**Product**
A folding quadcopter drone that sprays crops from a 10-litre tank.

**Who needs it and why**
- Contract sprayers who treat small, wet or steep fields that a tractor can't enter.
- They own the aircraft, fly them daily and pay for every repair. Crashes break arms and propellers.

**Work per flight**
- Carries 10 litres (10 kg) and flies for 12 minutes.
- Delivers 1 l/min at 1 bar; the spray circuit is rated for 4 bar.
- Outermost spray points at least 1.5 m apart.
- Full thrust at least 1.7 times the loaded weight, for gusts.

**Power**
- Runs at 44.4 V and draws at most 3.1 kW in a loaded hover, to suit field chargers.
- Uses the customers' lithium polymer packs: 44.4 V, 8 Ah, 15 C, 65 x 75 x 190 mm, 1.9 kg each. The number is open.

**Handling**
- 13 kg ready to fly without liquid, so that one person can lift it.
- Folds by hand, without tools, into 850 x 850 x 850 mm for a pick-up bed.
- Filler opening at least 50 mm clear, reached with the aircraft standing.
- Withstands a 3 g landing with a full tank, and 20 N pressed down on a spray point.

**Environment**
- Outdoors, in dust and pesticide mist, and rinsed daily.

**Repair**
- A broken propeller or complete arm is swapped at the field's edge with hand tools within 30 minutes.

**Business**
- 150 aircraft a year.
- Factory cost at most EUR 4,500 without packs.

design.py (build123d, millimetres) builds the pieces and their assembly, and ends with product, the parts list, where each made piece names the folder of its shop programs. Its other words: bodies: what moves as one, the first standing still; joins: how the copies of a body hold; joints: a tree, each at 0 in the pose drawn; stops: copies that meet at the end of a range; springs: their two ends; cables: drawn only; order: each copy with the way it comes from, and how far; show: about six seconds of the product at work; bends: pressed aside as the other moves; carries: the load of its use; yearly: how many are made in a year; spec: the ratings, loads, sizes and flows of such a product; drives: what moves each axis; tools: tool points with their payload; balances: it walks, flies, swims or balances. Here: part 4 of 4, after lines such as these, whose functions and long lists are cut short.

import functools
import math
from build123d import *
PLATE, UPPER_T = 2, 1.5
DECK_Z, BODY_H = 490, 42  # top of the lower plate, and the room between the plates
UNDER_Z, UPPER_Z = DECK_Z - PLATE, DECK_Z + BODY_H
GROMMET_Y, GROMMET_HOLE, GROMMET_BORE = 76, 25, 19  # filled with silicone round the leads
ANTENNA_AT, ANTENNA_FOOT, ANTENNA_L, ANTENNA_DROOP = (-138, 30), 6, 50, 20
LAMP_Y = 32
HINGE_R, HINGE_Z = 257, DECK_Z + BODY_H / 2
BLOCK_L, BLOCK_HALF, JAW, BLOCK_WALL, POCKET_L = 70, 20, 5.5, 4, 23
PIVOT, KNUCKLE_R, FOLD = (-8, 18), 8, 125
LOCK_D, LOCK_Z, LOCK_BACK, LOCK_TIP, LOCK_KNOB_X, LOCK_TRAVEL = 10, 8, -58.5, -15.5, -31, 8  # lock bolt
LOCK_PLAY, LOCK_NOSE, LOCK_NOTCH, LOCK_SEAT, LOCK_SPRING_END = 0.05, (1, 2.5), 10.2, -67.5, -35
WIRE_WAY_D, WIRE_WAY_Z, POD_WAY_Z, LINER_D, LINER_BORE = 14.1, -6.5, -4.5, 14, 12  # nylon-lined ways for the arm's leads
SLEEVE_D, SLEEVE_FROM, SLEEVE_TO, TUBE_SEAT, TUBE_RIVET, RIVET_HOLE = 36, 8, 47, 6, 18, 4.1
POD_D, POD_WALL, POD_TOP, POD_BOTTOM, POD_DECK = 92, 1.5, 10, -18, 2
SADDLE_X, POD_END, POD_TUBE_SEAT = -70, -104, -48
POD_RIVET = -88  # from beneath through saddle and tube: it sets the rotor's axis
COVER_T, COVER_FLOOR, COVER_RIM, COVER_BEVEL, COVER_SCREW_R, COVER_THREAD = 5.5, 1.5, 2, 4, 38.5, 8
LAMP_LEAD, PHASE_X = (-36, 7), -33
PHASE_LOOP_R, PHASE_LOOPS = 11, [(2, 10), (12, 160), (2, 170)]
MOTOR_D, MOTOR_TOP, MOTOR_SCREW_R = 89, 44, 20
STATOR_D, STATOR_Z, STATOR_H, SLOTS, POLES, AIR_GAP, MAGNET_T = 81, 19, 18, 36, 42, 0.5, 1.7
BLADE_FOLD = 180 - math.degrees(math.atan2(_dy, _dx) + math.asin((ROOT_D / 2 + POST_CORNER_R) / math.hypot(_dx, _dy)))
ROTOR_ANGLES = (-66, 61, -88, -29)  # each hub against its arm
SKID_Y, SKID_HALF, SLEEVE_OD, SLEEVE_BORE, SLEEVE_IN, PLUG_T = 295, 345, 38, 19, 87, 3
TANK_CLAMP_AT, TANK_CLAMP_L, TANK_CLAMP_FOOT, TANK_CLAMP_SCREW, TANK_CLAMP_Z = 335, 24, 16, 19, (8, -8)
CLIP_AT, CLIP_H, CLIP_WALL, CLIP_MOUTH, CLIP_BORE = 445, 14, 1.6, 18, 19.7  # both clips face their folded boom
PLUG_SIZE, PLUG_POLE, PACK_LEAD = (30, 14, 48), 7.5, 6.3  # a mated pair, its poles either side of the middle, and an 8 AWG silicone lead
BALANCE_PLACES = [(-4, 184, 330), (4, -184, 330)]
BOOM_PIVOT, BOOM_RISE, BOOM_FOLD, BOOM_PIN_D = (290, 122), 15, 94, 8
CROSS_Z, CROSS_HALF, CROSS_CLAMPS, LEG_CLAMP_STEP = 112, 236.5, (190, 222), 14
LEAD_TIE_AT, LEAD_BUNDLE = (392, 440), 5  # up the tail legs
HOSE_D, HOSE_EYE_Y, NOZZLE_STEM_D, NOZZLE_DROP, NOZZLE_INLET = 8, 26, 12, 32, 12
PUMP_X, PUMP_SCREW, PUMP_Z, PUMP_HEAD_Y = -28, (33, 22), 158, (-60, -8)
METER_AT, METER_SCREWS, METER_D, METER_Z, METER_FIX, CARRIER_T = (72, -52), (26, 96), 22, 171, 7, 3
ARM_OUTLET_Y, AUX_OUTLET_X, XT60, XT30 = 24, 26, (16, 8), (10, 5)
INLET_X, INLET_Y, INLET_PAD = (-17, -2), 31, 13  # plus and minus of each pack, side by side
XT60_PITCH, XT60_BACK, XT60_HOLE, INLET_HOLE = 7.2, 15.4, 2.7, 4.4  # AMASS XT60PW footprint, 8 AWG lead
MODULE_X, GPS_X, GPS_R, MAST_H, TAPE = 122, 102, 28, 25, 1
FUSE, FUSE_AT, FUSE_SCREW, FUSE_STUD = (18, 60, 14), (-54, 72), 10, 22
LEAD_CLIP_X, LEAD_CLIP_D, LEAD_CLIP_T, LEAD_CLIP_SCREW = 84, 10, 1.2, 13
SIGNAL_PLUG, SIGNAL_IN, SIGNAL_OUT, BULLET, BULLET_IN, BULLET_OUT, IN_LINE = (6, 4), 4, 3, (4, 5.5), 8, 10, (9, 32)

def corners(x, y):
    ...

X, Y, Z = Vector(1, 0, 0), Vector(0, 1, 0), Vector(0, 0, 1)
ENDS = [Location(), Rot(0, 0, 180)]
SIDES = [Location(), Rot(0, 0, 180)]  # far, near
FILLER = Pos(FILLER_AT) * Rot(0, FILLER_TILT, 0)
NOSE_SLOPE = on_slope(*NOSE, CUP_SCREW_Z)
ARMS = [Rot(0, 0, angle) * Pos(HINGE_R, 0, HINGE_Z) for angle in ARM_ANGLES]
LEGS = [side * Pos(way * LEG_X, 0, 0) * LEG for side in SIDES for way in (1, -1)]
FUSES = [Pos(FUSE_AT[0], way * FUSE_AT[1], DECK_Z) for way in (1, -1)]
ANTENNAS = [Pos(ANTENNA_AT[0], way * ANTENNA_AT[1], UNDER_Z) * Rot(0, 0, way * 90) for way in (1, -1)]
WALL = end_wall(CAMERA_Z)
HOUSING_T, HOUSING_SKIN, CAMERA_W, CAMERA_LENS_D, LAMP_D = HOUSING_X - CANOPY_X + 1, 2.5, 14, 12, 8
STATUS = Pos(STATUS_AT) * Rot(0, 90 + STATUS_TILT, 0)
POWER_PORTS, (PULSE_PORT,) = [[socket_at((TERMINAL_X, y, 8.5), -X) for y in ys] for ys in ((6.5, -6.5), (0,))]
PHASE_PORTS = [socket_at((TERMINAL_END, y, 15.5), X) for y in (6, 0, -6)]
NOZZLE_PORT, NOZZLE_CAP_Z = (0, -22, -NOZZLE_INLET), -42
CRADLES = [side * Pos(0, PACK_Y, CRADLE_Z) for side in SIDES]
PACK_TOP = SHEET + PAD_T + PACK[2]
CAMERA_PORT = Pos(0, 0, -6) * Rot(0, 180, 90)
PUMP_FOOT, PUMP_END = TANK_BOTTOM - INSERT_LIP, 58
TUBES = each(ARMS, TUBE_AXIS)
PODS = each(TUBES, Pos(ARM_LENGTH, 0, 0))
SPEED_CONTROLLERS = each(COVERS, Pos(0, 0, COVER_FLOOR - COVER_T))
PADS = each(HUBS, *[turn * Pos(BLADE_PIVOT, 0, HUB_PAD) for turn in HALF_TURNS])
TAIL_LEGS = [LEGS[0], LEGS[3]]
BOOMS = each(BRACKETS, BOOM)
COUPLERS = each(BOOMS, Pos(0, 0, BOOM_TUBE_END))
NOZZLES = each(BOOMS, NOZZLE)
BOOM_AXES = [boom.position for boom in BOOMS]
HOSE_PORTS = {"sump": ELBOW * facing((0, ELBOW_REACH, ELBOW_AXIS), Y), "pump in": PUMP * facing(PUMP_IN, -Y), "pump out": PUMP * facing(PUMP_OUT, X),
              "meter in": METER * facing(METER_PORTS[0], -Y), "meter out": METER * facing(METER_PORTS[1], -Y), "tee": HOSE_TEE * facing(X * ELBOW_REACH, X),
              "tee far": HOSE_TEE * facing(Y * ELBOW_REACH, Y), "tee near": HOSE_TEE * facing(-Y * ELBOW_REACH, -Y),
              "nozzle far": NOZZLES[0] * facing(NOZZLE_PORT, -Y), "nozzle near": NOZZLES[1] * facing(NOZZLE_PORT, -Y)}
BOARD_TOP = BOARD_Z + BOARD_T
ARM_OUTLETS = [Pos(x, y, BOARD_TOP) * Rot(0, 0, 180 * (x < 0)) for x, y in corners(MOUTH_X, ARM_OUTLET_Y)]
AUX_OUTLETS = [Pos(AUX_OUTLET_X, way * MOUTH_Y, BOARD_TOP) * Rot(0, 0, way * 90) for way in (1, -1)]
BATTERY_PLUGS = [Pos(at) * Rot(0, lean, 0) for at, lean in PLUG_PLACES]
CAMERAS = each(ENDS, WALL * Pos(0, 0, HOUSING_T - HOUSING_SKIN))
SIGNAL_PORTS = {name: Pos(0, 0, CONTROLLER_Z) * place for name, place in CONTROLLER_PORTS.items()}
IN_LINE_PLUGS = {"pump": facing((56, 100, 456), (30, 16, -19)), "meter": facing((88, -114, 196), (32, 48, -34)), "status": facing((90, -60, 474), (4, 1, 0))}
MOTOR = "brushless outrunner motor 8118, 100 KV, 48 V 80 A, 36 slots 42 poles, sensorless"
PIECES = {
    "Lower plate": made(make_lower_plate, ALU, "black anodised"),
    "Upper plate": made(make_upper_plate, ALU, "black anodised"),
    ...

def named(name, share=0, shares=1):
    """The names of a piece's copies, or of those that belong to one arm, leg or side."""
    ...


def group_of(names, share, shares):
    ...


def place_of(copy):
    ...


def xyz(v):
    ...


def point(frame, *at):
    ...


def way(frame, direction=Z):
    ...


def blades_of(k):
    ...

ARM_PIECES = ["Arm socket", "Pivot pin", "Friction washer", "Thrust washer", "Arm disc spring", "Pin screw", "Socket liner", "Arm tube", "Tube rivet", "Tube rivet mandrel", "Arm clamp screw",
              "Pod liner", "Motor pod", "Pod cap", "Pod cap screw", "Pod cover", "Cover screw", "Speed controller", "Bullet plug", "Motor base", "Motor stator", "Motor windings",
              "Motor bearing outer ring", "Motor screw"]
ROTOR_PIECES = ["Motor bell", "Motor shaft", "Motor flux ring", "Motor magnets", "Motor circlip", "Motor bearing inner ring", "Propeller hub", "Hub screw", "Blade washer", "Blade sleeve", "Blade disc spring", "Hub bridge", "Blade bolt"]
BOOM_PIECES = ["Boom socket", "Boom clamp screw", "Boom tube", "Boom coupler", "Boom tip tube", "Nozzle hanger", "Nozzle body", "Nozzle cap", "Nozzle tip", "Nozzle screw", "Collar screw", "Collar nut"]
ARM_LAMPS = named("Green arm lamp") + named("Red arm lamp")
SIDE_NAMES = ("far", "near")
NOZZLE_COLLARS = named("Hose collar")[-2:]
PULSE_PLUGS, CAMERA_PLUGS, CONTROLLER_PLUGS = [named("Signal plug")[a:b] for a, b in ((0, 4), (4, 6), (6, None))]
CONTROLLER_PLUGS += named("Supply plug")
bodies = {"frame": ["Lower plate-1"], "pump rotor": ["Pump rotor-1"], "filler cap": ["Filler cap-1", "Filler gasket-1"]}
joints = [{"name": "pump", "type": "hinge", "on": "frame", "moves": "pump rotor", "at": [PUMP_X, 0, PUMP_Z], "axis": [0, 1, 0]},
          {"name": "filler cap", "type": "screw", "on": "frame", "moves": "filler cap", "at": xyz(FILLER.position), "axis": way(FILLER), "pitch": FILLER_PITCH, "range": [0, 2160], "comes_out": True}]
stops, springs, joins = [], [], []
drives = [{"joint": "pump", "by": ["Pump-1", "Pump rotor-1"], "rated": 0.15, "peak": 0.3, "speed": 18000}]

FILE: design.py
for k, arm in enumerate(ARMS):
    n, following = k + 1, (k + 1) % 4 + 1
    bodies[f"lock {n}"] = group_of(["Lock bolt", "Lock knob"], k, 4)
    bodies[f"arm {n}"] = group_of(ARM_PIECES, k, 4) + [ARM_LAMPS[k], PULSE_PLUGS[k]]
    bodies[f"rotor {n}"] = group_of(ROTOR_PIECES, k, 4)
    joints += [
        {"name": f"lock {n}", "type": "slide", "on": "frame", "moves": f"lock {n}", "at": point(arm, LOCK_KNOB_X, 0, LOCK_Z), "axis": way(arm, -X), "range": [0, LOCK_TRAVEL]},
        {"name": f"arm fold {n}", "type": "hinge", "on": "frame", "moves": f"arm {n}", "at": point(arm, *PIVOT, 0), "axis": [0, 0, 1], "range": [0, FOLD],
         "after": {f"lock {n}": LOCK_TRAVEL, f"lock {following}": LOCK_TRAVEL, f"arm fold {following}": 45, f"rotor {n}": -ROTOR_ANGLES[k], f"rotor {following}": -ROTOR_ANGLES[following - 1]},
         "holds_by": [f"Friction washer-{2 * n}", f"Hinge block-{n}"]},
        {"name": f"rotor {n}", "type": "hinge", "on": f"arm {n}", "moves": f"rotor {n}", "at": point(PODS[k], 0, 0, MOTOR_TOP), "axis": way(PODS[k])}]
    stops += [{"joint": f"lock {n}", "at": at, "between": [f"Lock knob-{2 * n}", f"Hinge block-{n}"]} for at in (0, LOCK_TRAVEL)]
    stops += [{"joint": f"arm fold {n}", "at": at, "between": [f"Arm socket-{n}", f"Hinge block-{n}"]} for at in (0, FOLD)]
    springs.append({"copy": f"Lock spring-{n}", "from": ["frame", point(arm, LOCK_SEAT, 0, LOCK_Z)], "to": [f"lock {n}", point(arm, LOCK_SPRING_END, 0, LOCK_Z)]})
    drives.append({"joint": f"rotor {n}", "by": [f"Motor stator-{n}", f"Motor bell-{n}"], "rated": 3.4, "peak": 6, "speed": 24000})
    joins += [[f"{clamp}-{n}", f"Arm tube-{n}", "clamp"] for clamp in ("Arm socket", "Motor pod", "Pod cap")]
    joins += [[f"{lining} liner-{n}", f"{seat}-{n}", "glue"] for lining, seat in (("Block", "Hinge block"), ("Socket", "Arm socket"), ("Pod", "Motor pod"))]
    joins += [[unit, f"Pod cover-{n}", "glue"] for unit in (f"Speed controller-{n}", ARM_LAMPS[k])]
    joins += [[f"XT60 socket-{n}", "Power board-1", "solder"], [f"XT60 plug-{n}", f"XT60 socket-{n}", "press"]]
    joins += [[plug, f"Speed controller-{n}", "press"] for plug in named("Bullet plug", k, 4) + [PULSE_PLUGS[k]]]
    joins += [[f"Friction washer-{2 * n - 1}", f"Arm socket-{n}", "glue"], [f"Lobe seal-{n}", f"Hinge block-{n}", "glue"]]
    joins += [[sleeve, f"Leg-{n}", "glue"] for sleeve in named("Crush sleeve", k, 4)]
    for j, copy in enumerate(blades_of(k)):
        name, pad, bush = f"blade {n}{'ab'[j]}", PADS[2 * k + j], named("Blade bush", k, 4)[j]
        bodies[name] = [copy, bush]
        joins.append([bush, copy, "press"])
        joints.append({"name": name, "type": "hinge", "on": f"rotor {n}", "moves": name, "at": xyz(pad.position), "axis": way(pad), "range": [-round(BLADE_FOLD, 1), round(BLADE_FOLD, 1)],
                       "holds_by": [f"Blade washer-{4 * k + 2 * j + 2}", copy]})
    joins += [[f"{clamp}-{n}", f"Leg-{n}", "clamp"] for clamp in ("Leg socket", "Tank clamp")]
    joins += [[half, f"Leg-{n}", "clamp"] for half in named("Tee half", k, 4)]
    joins += [[f"{piece}-{n}", f"Skid-{k // 2 + 1}", "press"] for piece in ("Skid sleeve", "Skid plug")]
    joins += [[soft, f"Cradle panel-{n}", "glue"] for soft in group_of(["Corner guard", "Pack pad"], k, 4)]
    joins += [[stud, f"Cradle side {('right', 'left')[k % 2]}-{k // 2 + 1}", "press"] for stud in named("Clinch stud", k, 4)]
for k, side in enumerate(SIDE_NAMES):
    n, leg = k + 1, f"Leg-{k + 2}"
    bodies[f"{side} boom"] = group_of(BOOM_PIECES, k, 2) + [NOZZLE_COLLARS[k]]
    joints.append({"name": f"{side} boom", "type": "hinge", "on": "frame", "moves": f"{side} boom", "at": xyz(BOOM_AXES[k]), "axis": way(BOOMS[k], X), "range": [0, BOOM_FOLD],
                   "holds_by": [f"Boom socket-{n}", f"Cheek-{2 * n}"]})
    joins.append([f"Boom clip-{n}", leg, "clamp"])
    stops += [{"joint": f"{side} boom", "at": 0, "between": [f"Boom tube-{n}", f"Boom rest-{n}"]}, {"joint": f"{side} boom", "at": BOOM_FOLD, "between": [f"Boom tube-{n}", f"Boom clip-{n}"]}]
    joins += [[half, leg, "clamp"] for half in named("Clamp half", k, 2)[4:]]
    joins += [[f"{a}-{n}", f"{b}-{n}", "clamp"] for a, b in (("Boom socket", "Boom tube"), ("Boom coupler", "Boom tube"), ("Boom coupler", "Boom tip tube"), ("Nozzle hanger", "Boom tip tube"))]
    joins += [[f"XT30 socket-{n}", "Power board-1", "solder"], [f"XT30 plug-{n}", f"XT30 socket-{n}", "press"], [f"Battery strap-{n}", f"Battery pack-{n}", "tie"]]
    joins += [[f"Battery strap-{n}", panel, "tie"] for panel in named("Cradle panel", k, 2)]
    joins += [[unit, ("Tail housing-1", "Nose housing-1")[k], "glue"] for unit in group_of(["Camera", "Head lamp"], k, 2)]
    joins += [[CAMERA_PLUGS[k], f"Camera-{n}", "press"], [f"Boom dowel-{n}", f"Boom pin-{n}", "press"], [f"Antenna-{n}", "Lower plate-1", "glue"]]
joins += [[insert, "Tank-1", "press"] for insert in named("Tank insert")]
joins += [[plug, "Flight controller-1", "press"] for plug in CONTROLLER_PLUGS]
COLLAR_SEATS = ["Hose elbow-1", "Pump-1", "Pump-1", "Flow meter-1", "Flow meter-1", "Hose tee-1", "Hose tee-1", "Hose tee-1", "Nozzle body-1", "Nozzle body-2"]
joins += [[collar_, seat, "press"] for collar_, seat in zip(named("Hose collar"), COLLAR_SEATS)]
joins += [[tie, held, "tie"] for tie in named("Cable tie") for held in ("Cross tube-1", "Hose tee-1")]
joins += [[mandrel, rivet, "crimp"] for mandrel, rivet in zip(named("Tube rivet mandrel"), named("Tube rivet"))]
joins += [["Lead tie-1", "Leg-1", "tie"], ["Lead tie-2", "Leg-4", "tie"], ["Lead tie-3", "Leg-4", "tie"]]
joins += [["Filler spigot-1", "Tank-1", "weld"], ["Sump spigot-1", "Tank-1", "weld"],
          ["Damping pad-1", "Platform-1", "glue"], ["Flight controller-1", "Damping pad-1", "glue"], ["Power module-1", "Lower plate-1", "glue"], ["Receiver-1", "Lower plate-1", "glue"],
          ["Compass mast-1", "Upper plate-1", "glue"], ["Satellite compass-1", "Compass mast-1", "glue"], ["Status lamp-1", "Tail housing-1", "glue"], ["Filler gasket-1", "Filler cap-1", "press"]]


# Order of assembly
def put(copies_, direction=None, travel=60):
    return [{"put": [copies_] if isinstance(copies_, str) else copies_, **({"from": xyz(direction), "travel": travel} if direction else {})}]


def along(copies_, direction=Z, travel=45):
    """Steps that bring copies in along one of their own axes, those that come the same way together."""
    steps = {}
    for copy in [copies_] if isinstance(copies_, str) else copies_:
        steps.setdefault(tuple(round(c, 3) + 0 for c in way(place_of(copy), direction)), []).append(copy)
    return [step for copies_ in steps.values() for step in put(copies_, way(place_of(copies_[0]), direction), travel)]


def aside(name, steps, direction, travel):
    return [{"group": name, "steps": steps}, *put(f"@{name}", direction, travel)]


def arm_steps(k):
    """The leads are drawn through from the hinge by their bullet plugs before the pod is closed."""
    of, out, up, down = lambda name: named(name, k, 4), way(TUBES[k], X), way(PODS[k]), way(PODS[k], -Z)
    motor = [copy for name, (_, entry) in PIECES.items() if entry.get("bought") == MOTOR for copy in of(name)]
    rivets = lambda part: along(of("Tube rivet")[part] + of("Tube rivet mandrel")[part], travel=15)
    cover = put(of("Pod cover")) + put(of("Speed controller"), up) + put(ARM_LAMPS[k], down) + along(of("Bullet plug") + [PULSE_PLUGS[k]], travel=12)
    pod = put(of("Motor pod")) + along(of("Pod liner"), -Z, 65) + put(motor, up) + along(of("Motor screw"))
    socket = put(of("Arm socket")) + along(of("Friction washer")[0]) + along(of("Socket liner"), -Z) + put(of("Arm tube"), out) + along(of("Arm clamp screw")) + rivets(slice(2))
    stack = [step for copy in of("Friction washer")[1:] + of("Thrust washer") + of("Arm disc spring") for step in along(copy, travel=10)]
    return (put(of("Hinge block")) + along(of("Block liner"), -Z, 50) + along(of("Lock spring"), travel=70) + along(of("Lock bolt"), travel=70) + along(of("Lock knob"), -Z)
            + aside(f"socket {k + 1}", socket, way(ARMS[k], X), 45) + stack + along(of("Pivot pin"), travel=55) + along(of("Pin screw")) + along(of("Drag screw"))
            + aside(f"pod {k + 1}", pod, out, 70) + rivets(slice(2, 3)) + along(of("Pod cap")) + along(of("Pod cap screw"))
            + aside(f"pod cover {k + 1}", cover, down, 40) + along(of("Cover screw")))


def propeller_steps(k):
    """Built and balanced on the bench, then screwed to the motor."""
    of = lambda name: named(name, k, 4)
    steps = put(of("Propeller hub")) + along(of("Blade sleeve")) + along(of("Blade washer")[::2])
    for copy, bush in zip(blades_of(k), of("Blade bush")):
        steps += aside(f"bushed {copy}", put(copy) + along(bush, travel=15), way(PODS[k]), 30)
    steps += along(of("Blade washer")[1::2]) + along(of("Blade disc spring")) + along(of("Hub bridge")) + along(of("Blade bolt"))
    return aside(f"propeller {k + 1}", steps, way(PODS[k]), 20) + along(of("Hub screw"))


def boom_steps(k):
    of = lambda name: named(name, k, 2)
    nozzle = put(group_of(["Nozzle body", "Nozzle cap", "Nozzle tip"], k, 2), way(NOZZLES[k], -Z), 30)
    return (put(of("Boom socket")) + along(of("Boom tube")) + along(of("Boom clamp screw")) + along(of("Boom coupler")) + along(of("Boom tip tube"), travel=70)
            + along(of("Nozzle hanger")) + along(of("Collar screw") + of("Collar nut")) + nozzle + along(NOZZLE_COLLARS[k], travel=8) + along(of("Nozzle screw")))


def bracket_steps(k):
    of = lambda name: named(name, k, 2)
    nose, tail = of("Cheek")[::1 if k else -1]
    halves = of("Clamp half")
    return (along(halves[0::2], X, 15) + along(halves[1::2], X, 15) + put(nose, -X, 30) + put(tail, X, 8) + put(of("Boom rest"), -Z, 40)
            + along(of("Cheek screw")) + along(of("Cheek nut"), travel=8)
            + aside(f"{SIDE_NAMES[k]} boom half", boom_steps(k), way(BOOMS[k], -Y), 90)
            + aside(f"{SIDE_NAMES[k]} boom pin", put(of("Boom pin")) + along(of("Boom dowel"), -Z, 10), -X, 45) + along(of("Boom knob"), travel=10))


def cradle_steps(k):
    of, across = lambda name: named(name, k, 2), Vector(way(CRADLES[k], X)) * 8
    panels, studs = of("Cradle panel"), of("Clinch stud")
    steps = put(of("Cradle side right")) + along(studs[:4], -Z, 10)
    steps += [{"put": [panel], "path": [xyz(across), xyz(Vector(way(place_of(panel), Y)) * 40)]} for panel in panels]
    steps += [{"group": f"left side {k + 1}", "steps": put(of("Cradle side left")) + along(studs[4:], -Z, 10)}, {"put": [f"@left side {k + 1}"], "path": [xyz(across), [0, 0, 200]]}]
    steps += along(of("Panel nut"), travel=8)
    for guard, panel in zip(of("Corner guard"), [panels[0]] * 2 + [panels[1]] * 2):
        steps += put(guard, way(place_of(panel), Y), 10)
    return steps


tank_steps = (put("Tank-1") + along(named("Tank insert"), travel=15) + along(["Filler spigot-1", "Sump spigot-1"], travel=15) + along("Strainer-1", -Z, 50) + along("Sump gasket-1")
              + along("Sump cap-1") + along("Hose elbow-1") + put(["Pump-1", "Pump rotor-1"], -Z) + along(named("Pump washer")) + along(named("Tank screw")[4:8])
              + aside("meter", put("Meter plate-1") + put("Flow meter-1", -Z, 20) + along(named("Meter screw")), -Z - Y * 0.3, 30) + put(named("Tank cup"), way(NOSE_SLOPE), 30) + along(named("Tank screw")[8:])
              + along(named("Hose collar")[:5], travel=5))
board_steps = put("Power board-1") + put(named("XT60 socket") + named("XT30 socket"), Z, 15)
order = put("Lower plate-1") + put(named("Grommet"), Z, 20) + put(named("Board spacer"), Z, 20)
order += aside("board", board_steps, Z, 30) + put(named("Platform spacer"), Z, 20) + along(named("Board screw")) + along(named("XT30 plug"), X, 15)
order += put("Platform-1", Z) + along(named("Platform screw")) + put("Damping pad-1", Z) + put(["Flight controller-1", "Power module-1", "Receiver-1", *named("Main fuse")], Z) + along(named("Fuse screw"))
order += put(named("Standoff") + named("Canopy post"), Z) + put(named("Edge strip"), -Z, 20) + along(named("Strip screw") + named("Post screw"))
order += put(named("Leg socket"), -Z, 20) + along(named("Socket screw")) + put(named("Antenna"), -Z, 10)
for k in range(4):
    order += aside(f"arm unit {k + 1}", arm_steps(k), Z, 60) + along(named("Hinge screw", k, 4))
order += along(named("XT60 plug"), X, 15) + along(CONTROLLER_PLUGS, travel=8) + put(named("Lead clip"), Z, 20) + along(named("Lead clip screw")) + along(named("Lead clip nut"), travel=10)
order += put("Upper plate-1", Z) + along(named("Upper plate screw")) + put(named("Lobe seal") + ["Compass mast-1"], Z) + put("Satellite compass-1", Z) + put("Canopy-1", Z, 100)
for k, name in enumerate(("Tail housing-1", "Nose housing-1")):
    steps = put(name) + along(group_of(["Camera", "Head lamp"], k, 2), -Z, 25) + along(CAMERA_PLUGS[k], travel=8) + (along("Status lamp-1") if k == 0 else [])
    order += aside(f"housing {k + 1}", steps, way(ENDS[k], X), 30) + along(named("Housing screw", k, 2))
order += along(named("Leg"), -Z, 50) + along(named("Leg clamp screw"), travel=15)
for k in range(2):
    order += along(f"Boom clip-{k + 1}", -Z, CLIP_AT) + along(f"Clip screw-{k + 1}", travel=12) + along(f"Clip nut-{k + 1}", travel=10)
for k in range(4):
    order += put(f"Tank clamp-{k + 1}", way(LEGS[k], -Z), TANK_CLAMP_AT + 10)
order += aside("tank unit", tank_steps, -Z, 380) + along(named("Tank screw")[:4], travel=15) + along(named("Tank clamp screw"), travel=15)
order += put(named("In-line plug"), -Z, 12) + aside("lid", put("Filler cap-1") + along("Filler gasket-1", -Z, 25), way(FILLER), 25)
order += put("Cross tube-1", -Z, 40) + bracket_steps(0) + bracket_steps(1)
order += aside("hose tee", put("Hose tee-1") + along(named("Hose collar")[5:8], travel=5), -Z, 30) + [{"put": named("Cable tie") + named("Lead tie"), "in_place": "tied"}]
for k in range(2):
    of = lambda name: named(name, k, 2)
    order += put(of("Skid"), -Z, 30) + along(of("Tee half"), travel=20) + along(of("Tee screw") + of("Tee cross screw")) + along(of("Tee nut"), travel=10)
    order += along(of("Skid plug"), travel=20) + along(of("Skid sleeve"), travel=SKID_HALF - SLEEVE_IN + 5)
    order += along(of("Crush sleeve"), travel=25) + aside(f"cradle {k + 1}", cradle_steps(k), way(SIDES[k], Y), 150) + along(of("Ear screw"))
    order += [{"put": named("Ear nut", leg, 4), "path": [xyz(Vector(way(LEGS[leg], -Y)) * 10), [math.copysign(250, LEGS[leg].position.X), 0, 0]]} for leg in (2 * k, 2 * k + 1)]
    order += put(of("Pack pad"), Z, 200) + put(of("Battery pack"), Z, 200) + [{"put": of("Battery strap"), "in_place": "threaded"}] + put(of("Battery plug") + of("Balance plug"), way(SIDES[k], Y), 30)
for k in range(4):
    order += propeller_steps(k)


# Supply rails
#   44.4 V, 70 A in a loaded hover and 180 A at full thrust: two 44.4 V packs in parallel, so each gives 35 A, and 90 A at most, through its own 150 A AS150U plug (the isolator),
#   8 AWG pair and 125 A fuse to the power board. Each pair runs side by side through one grommet, so that its field cancels at the compass.
#     Each rotor's controller, 45 A at most: a 60 A XT60 on the board, a 12 AWG pair through hinge and arm tube, and bullet plugs in the pod.
#       The 63 A of the peak torque flow only in its three 14 AWG phase leads and their bullet plugs. Its fused lamp output feeds the arm lamp at the packs' voltage.
#     Pump, 1.4 A: XT30 on the board behind a 4 A fuse, a two-core lead down the far tail leg.
#     Power module: XT30 on the board behind a 2 A fuse. It watches the packs' voltage, and the flight controller lands before they run flat.
#   5 V, 3 A: power module to the flight controller, which feeds the receiver, satellite compass, both cameras with their lamps, status lamp and flow meter.
#     Their 1.7 A come in by the six-pole supply plug: two poles for 5 V, two for ground, one for the packs' voltage and one spare.
#   Signals: one pulse-width lead from the flight controller to each speed controller and to the pump. The radio disarms the drives; there is no wired stop, brake or encoder.
#     When the radio falls silent the flight controller lands and disarms, and each speed controller stops when its signal does.
#   Pump, meter and status lamp part at in-line plugs outside the body, and each camera at a plug behind its housing.
#   A lead that carries a pair or a bus is drawn as its sleeve, and the braided sleeve round each arm's three leads is left off
def cable(d, finish, *points):
    """Points are (body, position) or (body, position, direction); without one it follows from the neighbours."""
    spots, through = [Vector(p[1]) for p in points], []
    for k, (body, at, *given) in enumerate(points):
        ways = [(b - a).normalized() for a, b in zip(spots[max(k - 1, 0):k + 1], spots[max(k - 1, 0) + 1:k + 2])]
        through.append([body, xyz(at), xyz(Vector(given[0] if given else sum(ways, Vector())).normalized())])
    return {"d": d, "finish": finish, "through": through}


def on(body, frame, at, direction=None):
    return (body, point(frame, *at), *([way(frame, direction)] if direction else []))


def fixed(*points):
    return [("frame", p[:3], *p[3:]) for p in points]


def port(name, outward, body="frame"):
    return on(body, HOSE_PORTS[name], (0, 0, -11), Z if outward else -Z), on(body, HOSE_PORTS[name], (0, 0, 3), Z if outward else -Z)


def through_grommet(side, x, y):
    return fixed(*[(x, side * (GROMMET_Y + y), z, -Z) for z in (DECK_Z + 4, UNDER_Z - 4)])


def down_leg(k, x, y, tie=0):
    """Along a tail leg and through one of its ties."""
    return [on("frame", TAIL_LEGS[k], (x, y, LEAD_TIE_AT[tie] + z), -Z) for z in (6, -6)]


def from_controller(name):
    return on("frame", SIGNAL_PORTS[name], (0, 0, SIGNAL_OUT), Z)


def in_line(name, end, x=0):
    return on("frame", IN_LINE_PLUGS[name], (x, 0, end * IN_LINE[1] / 2), Z)


RED_WIRE, BLACK_WIRE, SIGNAL_WIRE, HOSE = "red rubber", "black rubber", "grey rubber", "#f0507a rubber"
SLACK_LOOP = [(126, 56, 0, 1), (109, 73, -1, 0), (94, 88, 0, 1)]  # x, y and heading: 45 mm spare, of which a folded arm draws out 30
CAMERA_LOOP_R = 11  # one spare turn lets a housing come away far enough to unplug its camera
cables = []
for k, (sx, sy) in enumerate(corners(1, 1)):
    arm, hinge, pod, esc = f"arm {k + 1}", ARMS[k], PODS[k], SPEED_CONTROLLERS[k]
    heading = lambda x, y, z, dx, dy: Pos(sx * x, sy * y, z) * Rot(0, 0, math.degrees(math.atan2(sy * dy, sx * dx)))
    # The bundle's way, with its twist: at the hinge the leads lie one above the other
    route = [("frame", heading(LEAD_CLIP_X + x, ARM_OUTLET_Y, DECK_Z + LEAD_CLIP_T + LEAD_CLIP_D / 2, 1, 0), 0) for x in (-3, 5)]
    route += [("frame", heading(x, y, HINGE_Z + WIRE_WAY_Z, dx, dy), twist) for (x, y, dx, dy), twist in zip(SLACK_LOOP, (45, 90, 90))]
    route += [(body, hinge * Pos(x, 0, WIRE_WAY_Z), 90) for body, x in (("frame", -BLOCK_L - 4), ("frame", -POCKET_L), (arm, 0), (arm, TUBE_SEAT))]
    route += [(arm, TUBES[k] * Pos(70, 0, -6), 90), (arm, pod * Pos(POD_RIVET, 0, -1), 0), *[(arm, pod * Pos(POD_TUBE_SEAT + x, 0, POD_WAY_Z), 0) for x in (-3, 9)]]
    leads = [(4, finish, (2.2 * s, -1.2), on("frame", ARM_OUTLETS[k], (0.8 * XT60[0], s * XT60_PITCH / 2, XT60[1] / 2), X), on(arm, esc * place, (0, 0, BULLET_OUT), -Z))
             for finish, s, place in zip((RED_WIRE, BLACK_WIRE), (1, -1), POWER_PORTS)]
    leads.append((2.5, SIGNAL_WIRE, (0, 2.2), from_controller(f"arm {k + 1}"), on(arm, esc * PULSE_PORT, (0, 0, SIGNAL_OUT), -Z)))
    for d, finish, spot, start, end in leads:
        cables.append(cable(d, finish, start, *[on(body, frame * Rot(twist, 0, 0), (0, *spot), X) for body, frame, twist in route], end))
    for place, y, (straight, lean) in zip(PHASE_PORTS, (3.5, 0, -3.5), PHASE_LOOPS):
        turn = esc * place * Rot(0, 0, lean) * Pos(PHASE_LOOP_R, 0, BULLET_OUT + straight)
        rise = pod * Pos(PHASE_X + 1 + PHASE_LOOP_R, y, POD_TOP + 1)
        bends = [on(arm, centre * Rot(0, angle, 0), (-PHASE_LOOP_R, 0, 0), Z) for centre, angles in ((turn, range(0, 181, 45)), (rise, (-90, -45, 0))) for angle in angles]
        cables.append(cable(3.4, BLACK_WIRE, on(arm, esc * place, (0, 0, BULLET_OUT), Z), *bends, on(arm, pod, (PHASE_X + 1, y, STATOR_Z - 3.5), Z)))
    cables.append(cable(1.5, SIGNAL_WIRE, on(arm, esc, (-23, 16, 4.6), Z), on(arm, pod, (-29.5, 12.5, POD_BOTTOM + 7)), on(arm, pod, (*LAMP_LEAD, POD_BOTTOM + 1), -Z),
                        on(arm, pod, (*LAMP_LEAD, POD_BOTTOM - COVER_T), -Z)))
for k, s in enumerate((1, -1)):  # far, near
    plug, pack = BATTERY_PLUGS[k], CRADLES[k]
    stud = lambda y, *direction: on("frame", FUSES[k], (0, s * y, FUSE[2]), Vector(*direction))
    plus, minus = fixed(*[(x, s * INLET_Y, BOARD_TOP, -Z) for x in INLET_X])
    to_fuse, to_board = [*fixed((-27, s * 86, 515)), stud(FUSE_STUD, -1, 0.3 * s, -0.7)], [*fixed((-2.5, s * 52, 518)), minus]
    for finish, x, y, rise, rest in ((RED_WIRE, -PLUG_POLE, 3.5, 2, to_fuse), (BLACK_WIRE, PLUG_POLE, -3.5, 7, to_board)):
        cables.append(cable(PACK_LEAD, finish, on("frame", pack, (-16, x - 8, PACK_TOP), Z), on("frame", pack, (-30 + s * x / 2, x / 2 - 23, PACK_TOP + 52)), *[on("frame", pack, (x - 34, -52, PACK_TOP + 92))] * (k == 0), on("frame", plug, (x, 0, -PLUG_SIZE[2] / 2), Z)))
        cables.append(cable(PACK_LEAD, finish, on("frame", plug, (x, 0, PLUG_SIZE[2] / 2), Z), *fixed(*[(-4, s * (GROMMET_Y + y), z, Z) for z in (UNDER_Z - 4, DECK_Z + rise)]), *rest))
    cables.append(cable(PACK_LEAD, RED_WIRE, stud(-FUSE_STUD, 1, -0.5 * s, 2.4), *fixed((-34, s * 39, 517)), plus))
    cables.append(cable(8, "#2f78d8 rubber", on("frame", pack, (-20, -26, PACK_TOP), Z), on("frame", pack, (-14, -28, PACK_TOP + 30)), ("frame", BALANCE_PLACES[k], Z)))
    end = ENDS[k]
    loop = [on("frame", end * Pos(MODULE_X - 2, CAMERA_LOOP_R, DECK_Z + 30 - 2 * q) * Rot(0, 0, 90 * q), (0, -CAMERA_LOOP_R, 0), X) for q in range(5)]
    cables.append(cable(2, SIGNAL_WIRE, from_controller(("tail camera", "nose camera")[k]), *loop, on("frame", end * WALL, (0, 0, -6), Z), on("frame", CAMERAS[k] * CAMERA_PORT, (0, 0, SIGNAL_OUT), -Z)))
    for y in (1, -1):
        cables.append(cable(1.2, SIGNAL_WIRE, on("frame", CAMERAS[k], (0, y * CAMERA_W / 2, -5.3), Y * y), on("frame", CAMERAS[k], (0, y * (LAMP_Y - 5.5), -3), Y * y)))
    cables.append(cable(3, SIGNAL_WIRE, from_controller(("power", "radio")[k]), on("frame", end, (MODULE_X - 20, 3, DECK_Z + 7), X)))
    cables.append(cable(1.2, BLACK_WIRE, on("frame", ANTENNAS[k], (0, 0, PLATE + 2), Z), ("frame", (ANTENNA_AT[0] + 4, s * 15, DECK_Z + 9), -Y * s)))
cables += [
    cable(4, BLACK_WIRE, on("frame", AUX_OUTLETS[0], (0.8 * XT30[0], 0, 2.5), X), *fixed((18, 68, 509)), *through_grommet(1, 4, 2.5), *fixed((22, 84, 468)), in_line("pump", -1, 1.2)),
    cable(4, BLACK_WIRE, in_line("pump", 1, 1.2), *down_leg(0, 12.4, 0.3), *fixed((90, 178, 335), (88, 168, 270), (40, 128, 200), (PUMP_X, PUMP_END, PUMP_Z, -Y))),
    cable(2, BLACK_WIRE, from_controller("pump"), *fixed((5, 60, 516)), *through_grommet(1, 3, -3.5), *fixed((22, 78, 468)), in_line("pump", -1, -2)),
    cable(2, BLACK_WIRE, in_line("pump", 1, -2), *down_leg(0, 10.7, -2.7), *fixed((88, 174, 335), (88, 164, 269), (42, 124, 198), (PUMP_X + 5, PUMP_END, PUMP_Z, -Y))),
    cable(4, BLACK_WIRE, on("frame", AUX_OUTLETS[1], (0.8 * XT30[0], 0, 2.5), X), *fixed((52, -72, 512, X), (MODULE_X - 12, -48, 522), (MODULE_X, -11, DECK_Z + 12, -Z))),
    cable(3, SIGNAL_WIRE, from_controller("compass"), *fixed((56, -5, UPPER_Z + 14, Z), (GPS_X - GPS_R, 0, UPPER_Z + UPPER_T + MAST_H + 5, X))),
    cable(4, BLACK_WIRE, from_controller("meter"), *fixed((12, -64, 518)), *through_grommet(-1, 4, 2.5), *fixed((30, -104, 462)), *down_leg(1, 12.4, 0, 1), *down_leg(1, 12.4, 0),
          on("frame", TAIL_LEGS[1], (16, 2, TANK_CLAMP_AT - 10), -Z), *fixed((54, -172, 262)), in_line("meter", -1)),
    cable(4, BLACK_WIRE, in_line("meter", 1), *fixed((108, -70, METER_Z + 2), (METER_AT[0] + METER_D / 2 + 2, METER_AT[1], METER_Z, -X))),
    cable(2.5, BLACK_WIRE, from_controller("status"), *fixed((5, -60, 516)), *through_grommet(-1, 3, -3.5), *fixed((24, -72, 472)), in_line("status", -1)),
    cable(2.5, BLACK_WIRE, in_line("status", 1), *fixed((150, -44, 478)), on("frame", STATUS, (4, -13, 3.5), Y)),
    cable(HOSE_D, HOSE, *port("sump", True), *fixed((86, -66, 104), (56, -104, 52), (-4, -128, 96)), *port("pump in", False)[::-1]),
    cable(HOSE_D, HOSE, *port("pump out", True), *fixed((37, -66, 146, -Y), (37, -98, 148, -Y), (58, -122, 160, X + Z * 0.55), (79, -97, METER_Z, Y)), *port("meter in", False)[::-1]),
    cable(HOSE_D, HOSE, *port("meter out", True), *fixed((62, -104, 147, -Z), (54, -80, 123, Y - X * 0.4), (18, -18, 113)), *port("tee", False)[::-1]),
]
for k, side in enumerate(SIDE_NAMES):
    s, boom = (1, -1)[k], f"{side} boom"
    cables.append(cable(HOSE_D, HOSE, *port(f"tee {side}", True), *fixed((-62, s * 100, CROSS_Z + 20), (-96, s * 180, CROSS_Z + 14), (-99, s * 250, CROSS_Z + 14, Y * s)),
                        on(boom, BOOMS[k], (-26 * s, -6, 95)), on(boom, BOOMS[k], (-13 * s, 12, 260)), on(boom, COUPLERS[k], (0, HOSE_EYE_Y, -7), Z), *port(f"nozzle {side}", False, boom)[::-1]))

ROTOR_HANDS = (-1, 1, -1, 1)


def run(turns):
    """All four rotors and the pump after so many turns, with each propeller lying along its arm."""
    return {**{f"rotor {k + 1}": hand * 360 * turns - ROTOR_ANGLES[k] for k, hand in enumerate(ROTOR_HANDS)}, "pump": 360 * turns}


def four(name, value):
    return {f"{name} {n}": value for n in (1, 2, 3, 4)}


product = {
    "name": "Agricultural spraying quadcopter drone, 10 litres",
    "yearly": 150,
    "pieces": {name: entry for name, (_, entry) in PIECES.items()},
    "bodies": bodies,
    "joins": joins,
    "joints": joints,
    "stops": stops,
    "springs": springs,
    "bends": [[f"Boom clip-{n}", f"Boom tube-{n}"] for n in (1, 2)],
    "drives": drives,
    "tools": [{"on": "Tank-1", "at": [0, 0, 285], "payload_kg": 10}],
    "balances": True,
    "cables": cables,
    "order": order,
    "show": [{"move": run(6), "seconds": 3, "steady": True},
             {"move": four("lock", LOCK_TRAVEL), "seconds": 0.3},
             {"move": {"far boom": BOOM_FOLD, "near boom": BOOM_FOLD}, "seconds": 1},
             {"move": four("arm fold", 80), "seconds": 1},
             {"move": four("arm fold", 0), "seconds": 1},
             {"move": {"far boom": 0, "near boom": 0, **four("lock", 0)}, "seconds": 1}],
    "carries": [{"on": ["Tank-1"], "newtons": 100}],
    "spec": {"grams": 13000, "volts": 44.4, "watts": 3100, "run_hours": 0.2, "use": "outdoor",
             "flows": [{"of": "water", "bar": 0, "in": point(FILLER, 0, 0, 8), "out": point(HOSE_PORTS["sump"], 0, 0, -5), "bore": 4},
                       {"of": "water", "bar": 4, "in": point(HOSE_PORTS["nozzle near"], 0, 0, -5), "out": point(NOZZLES[1], 0, 0, NOZZLE_CAP_Z - 28), "bore": 1}]},
}
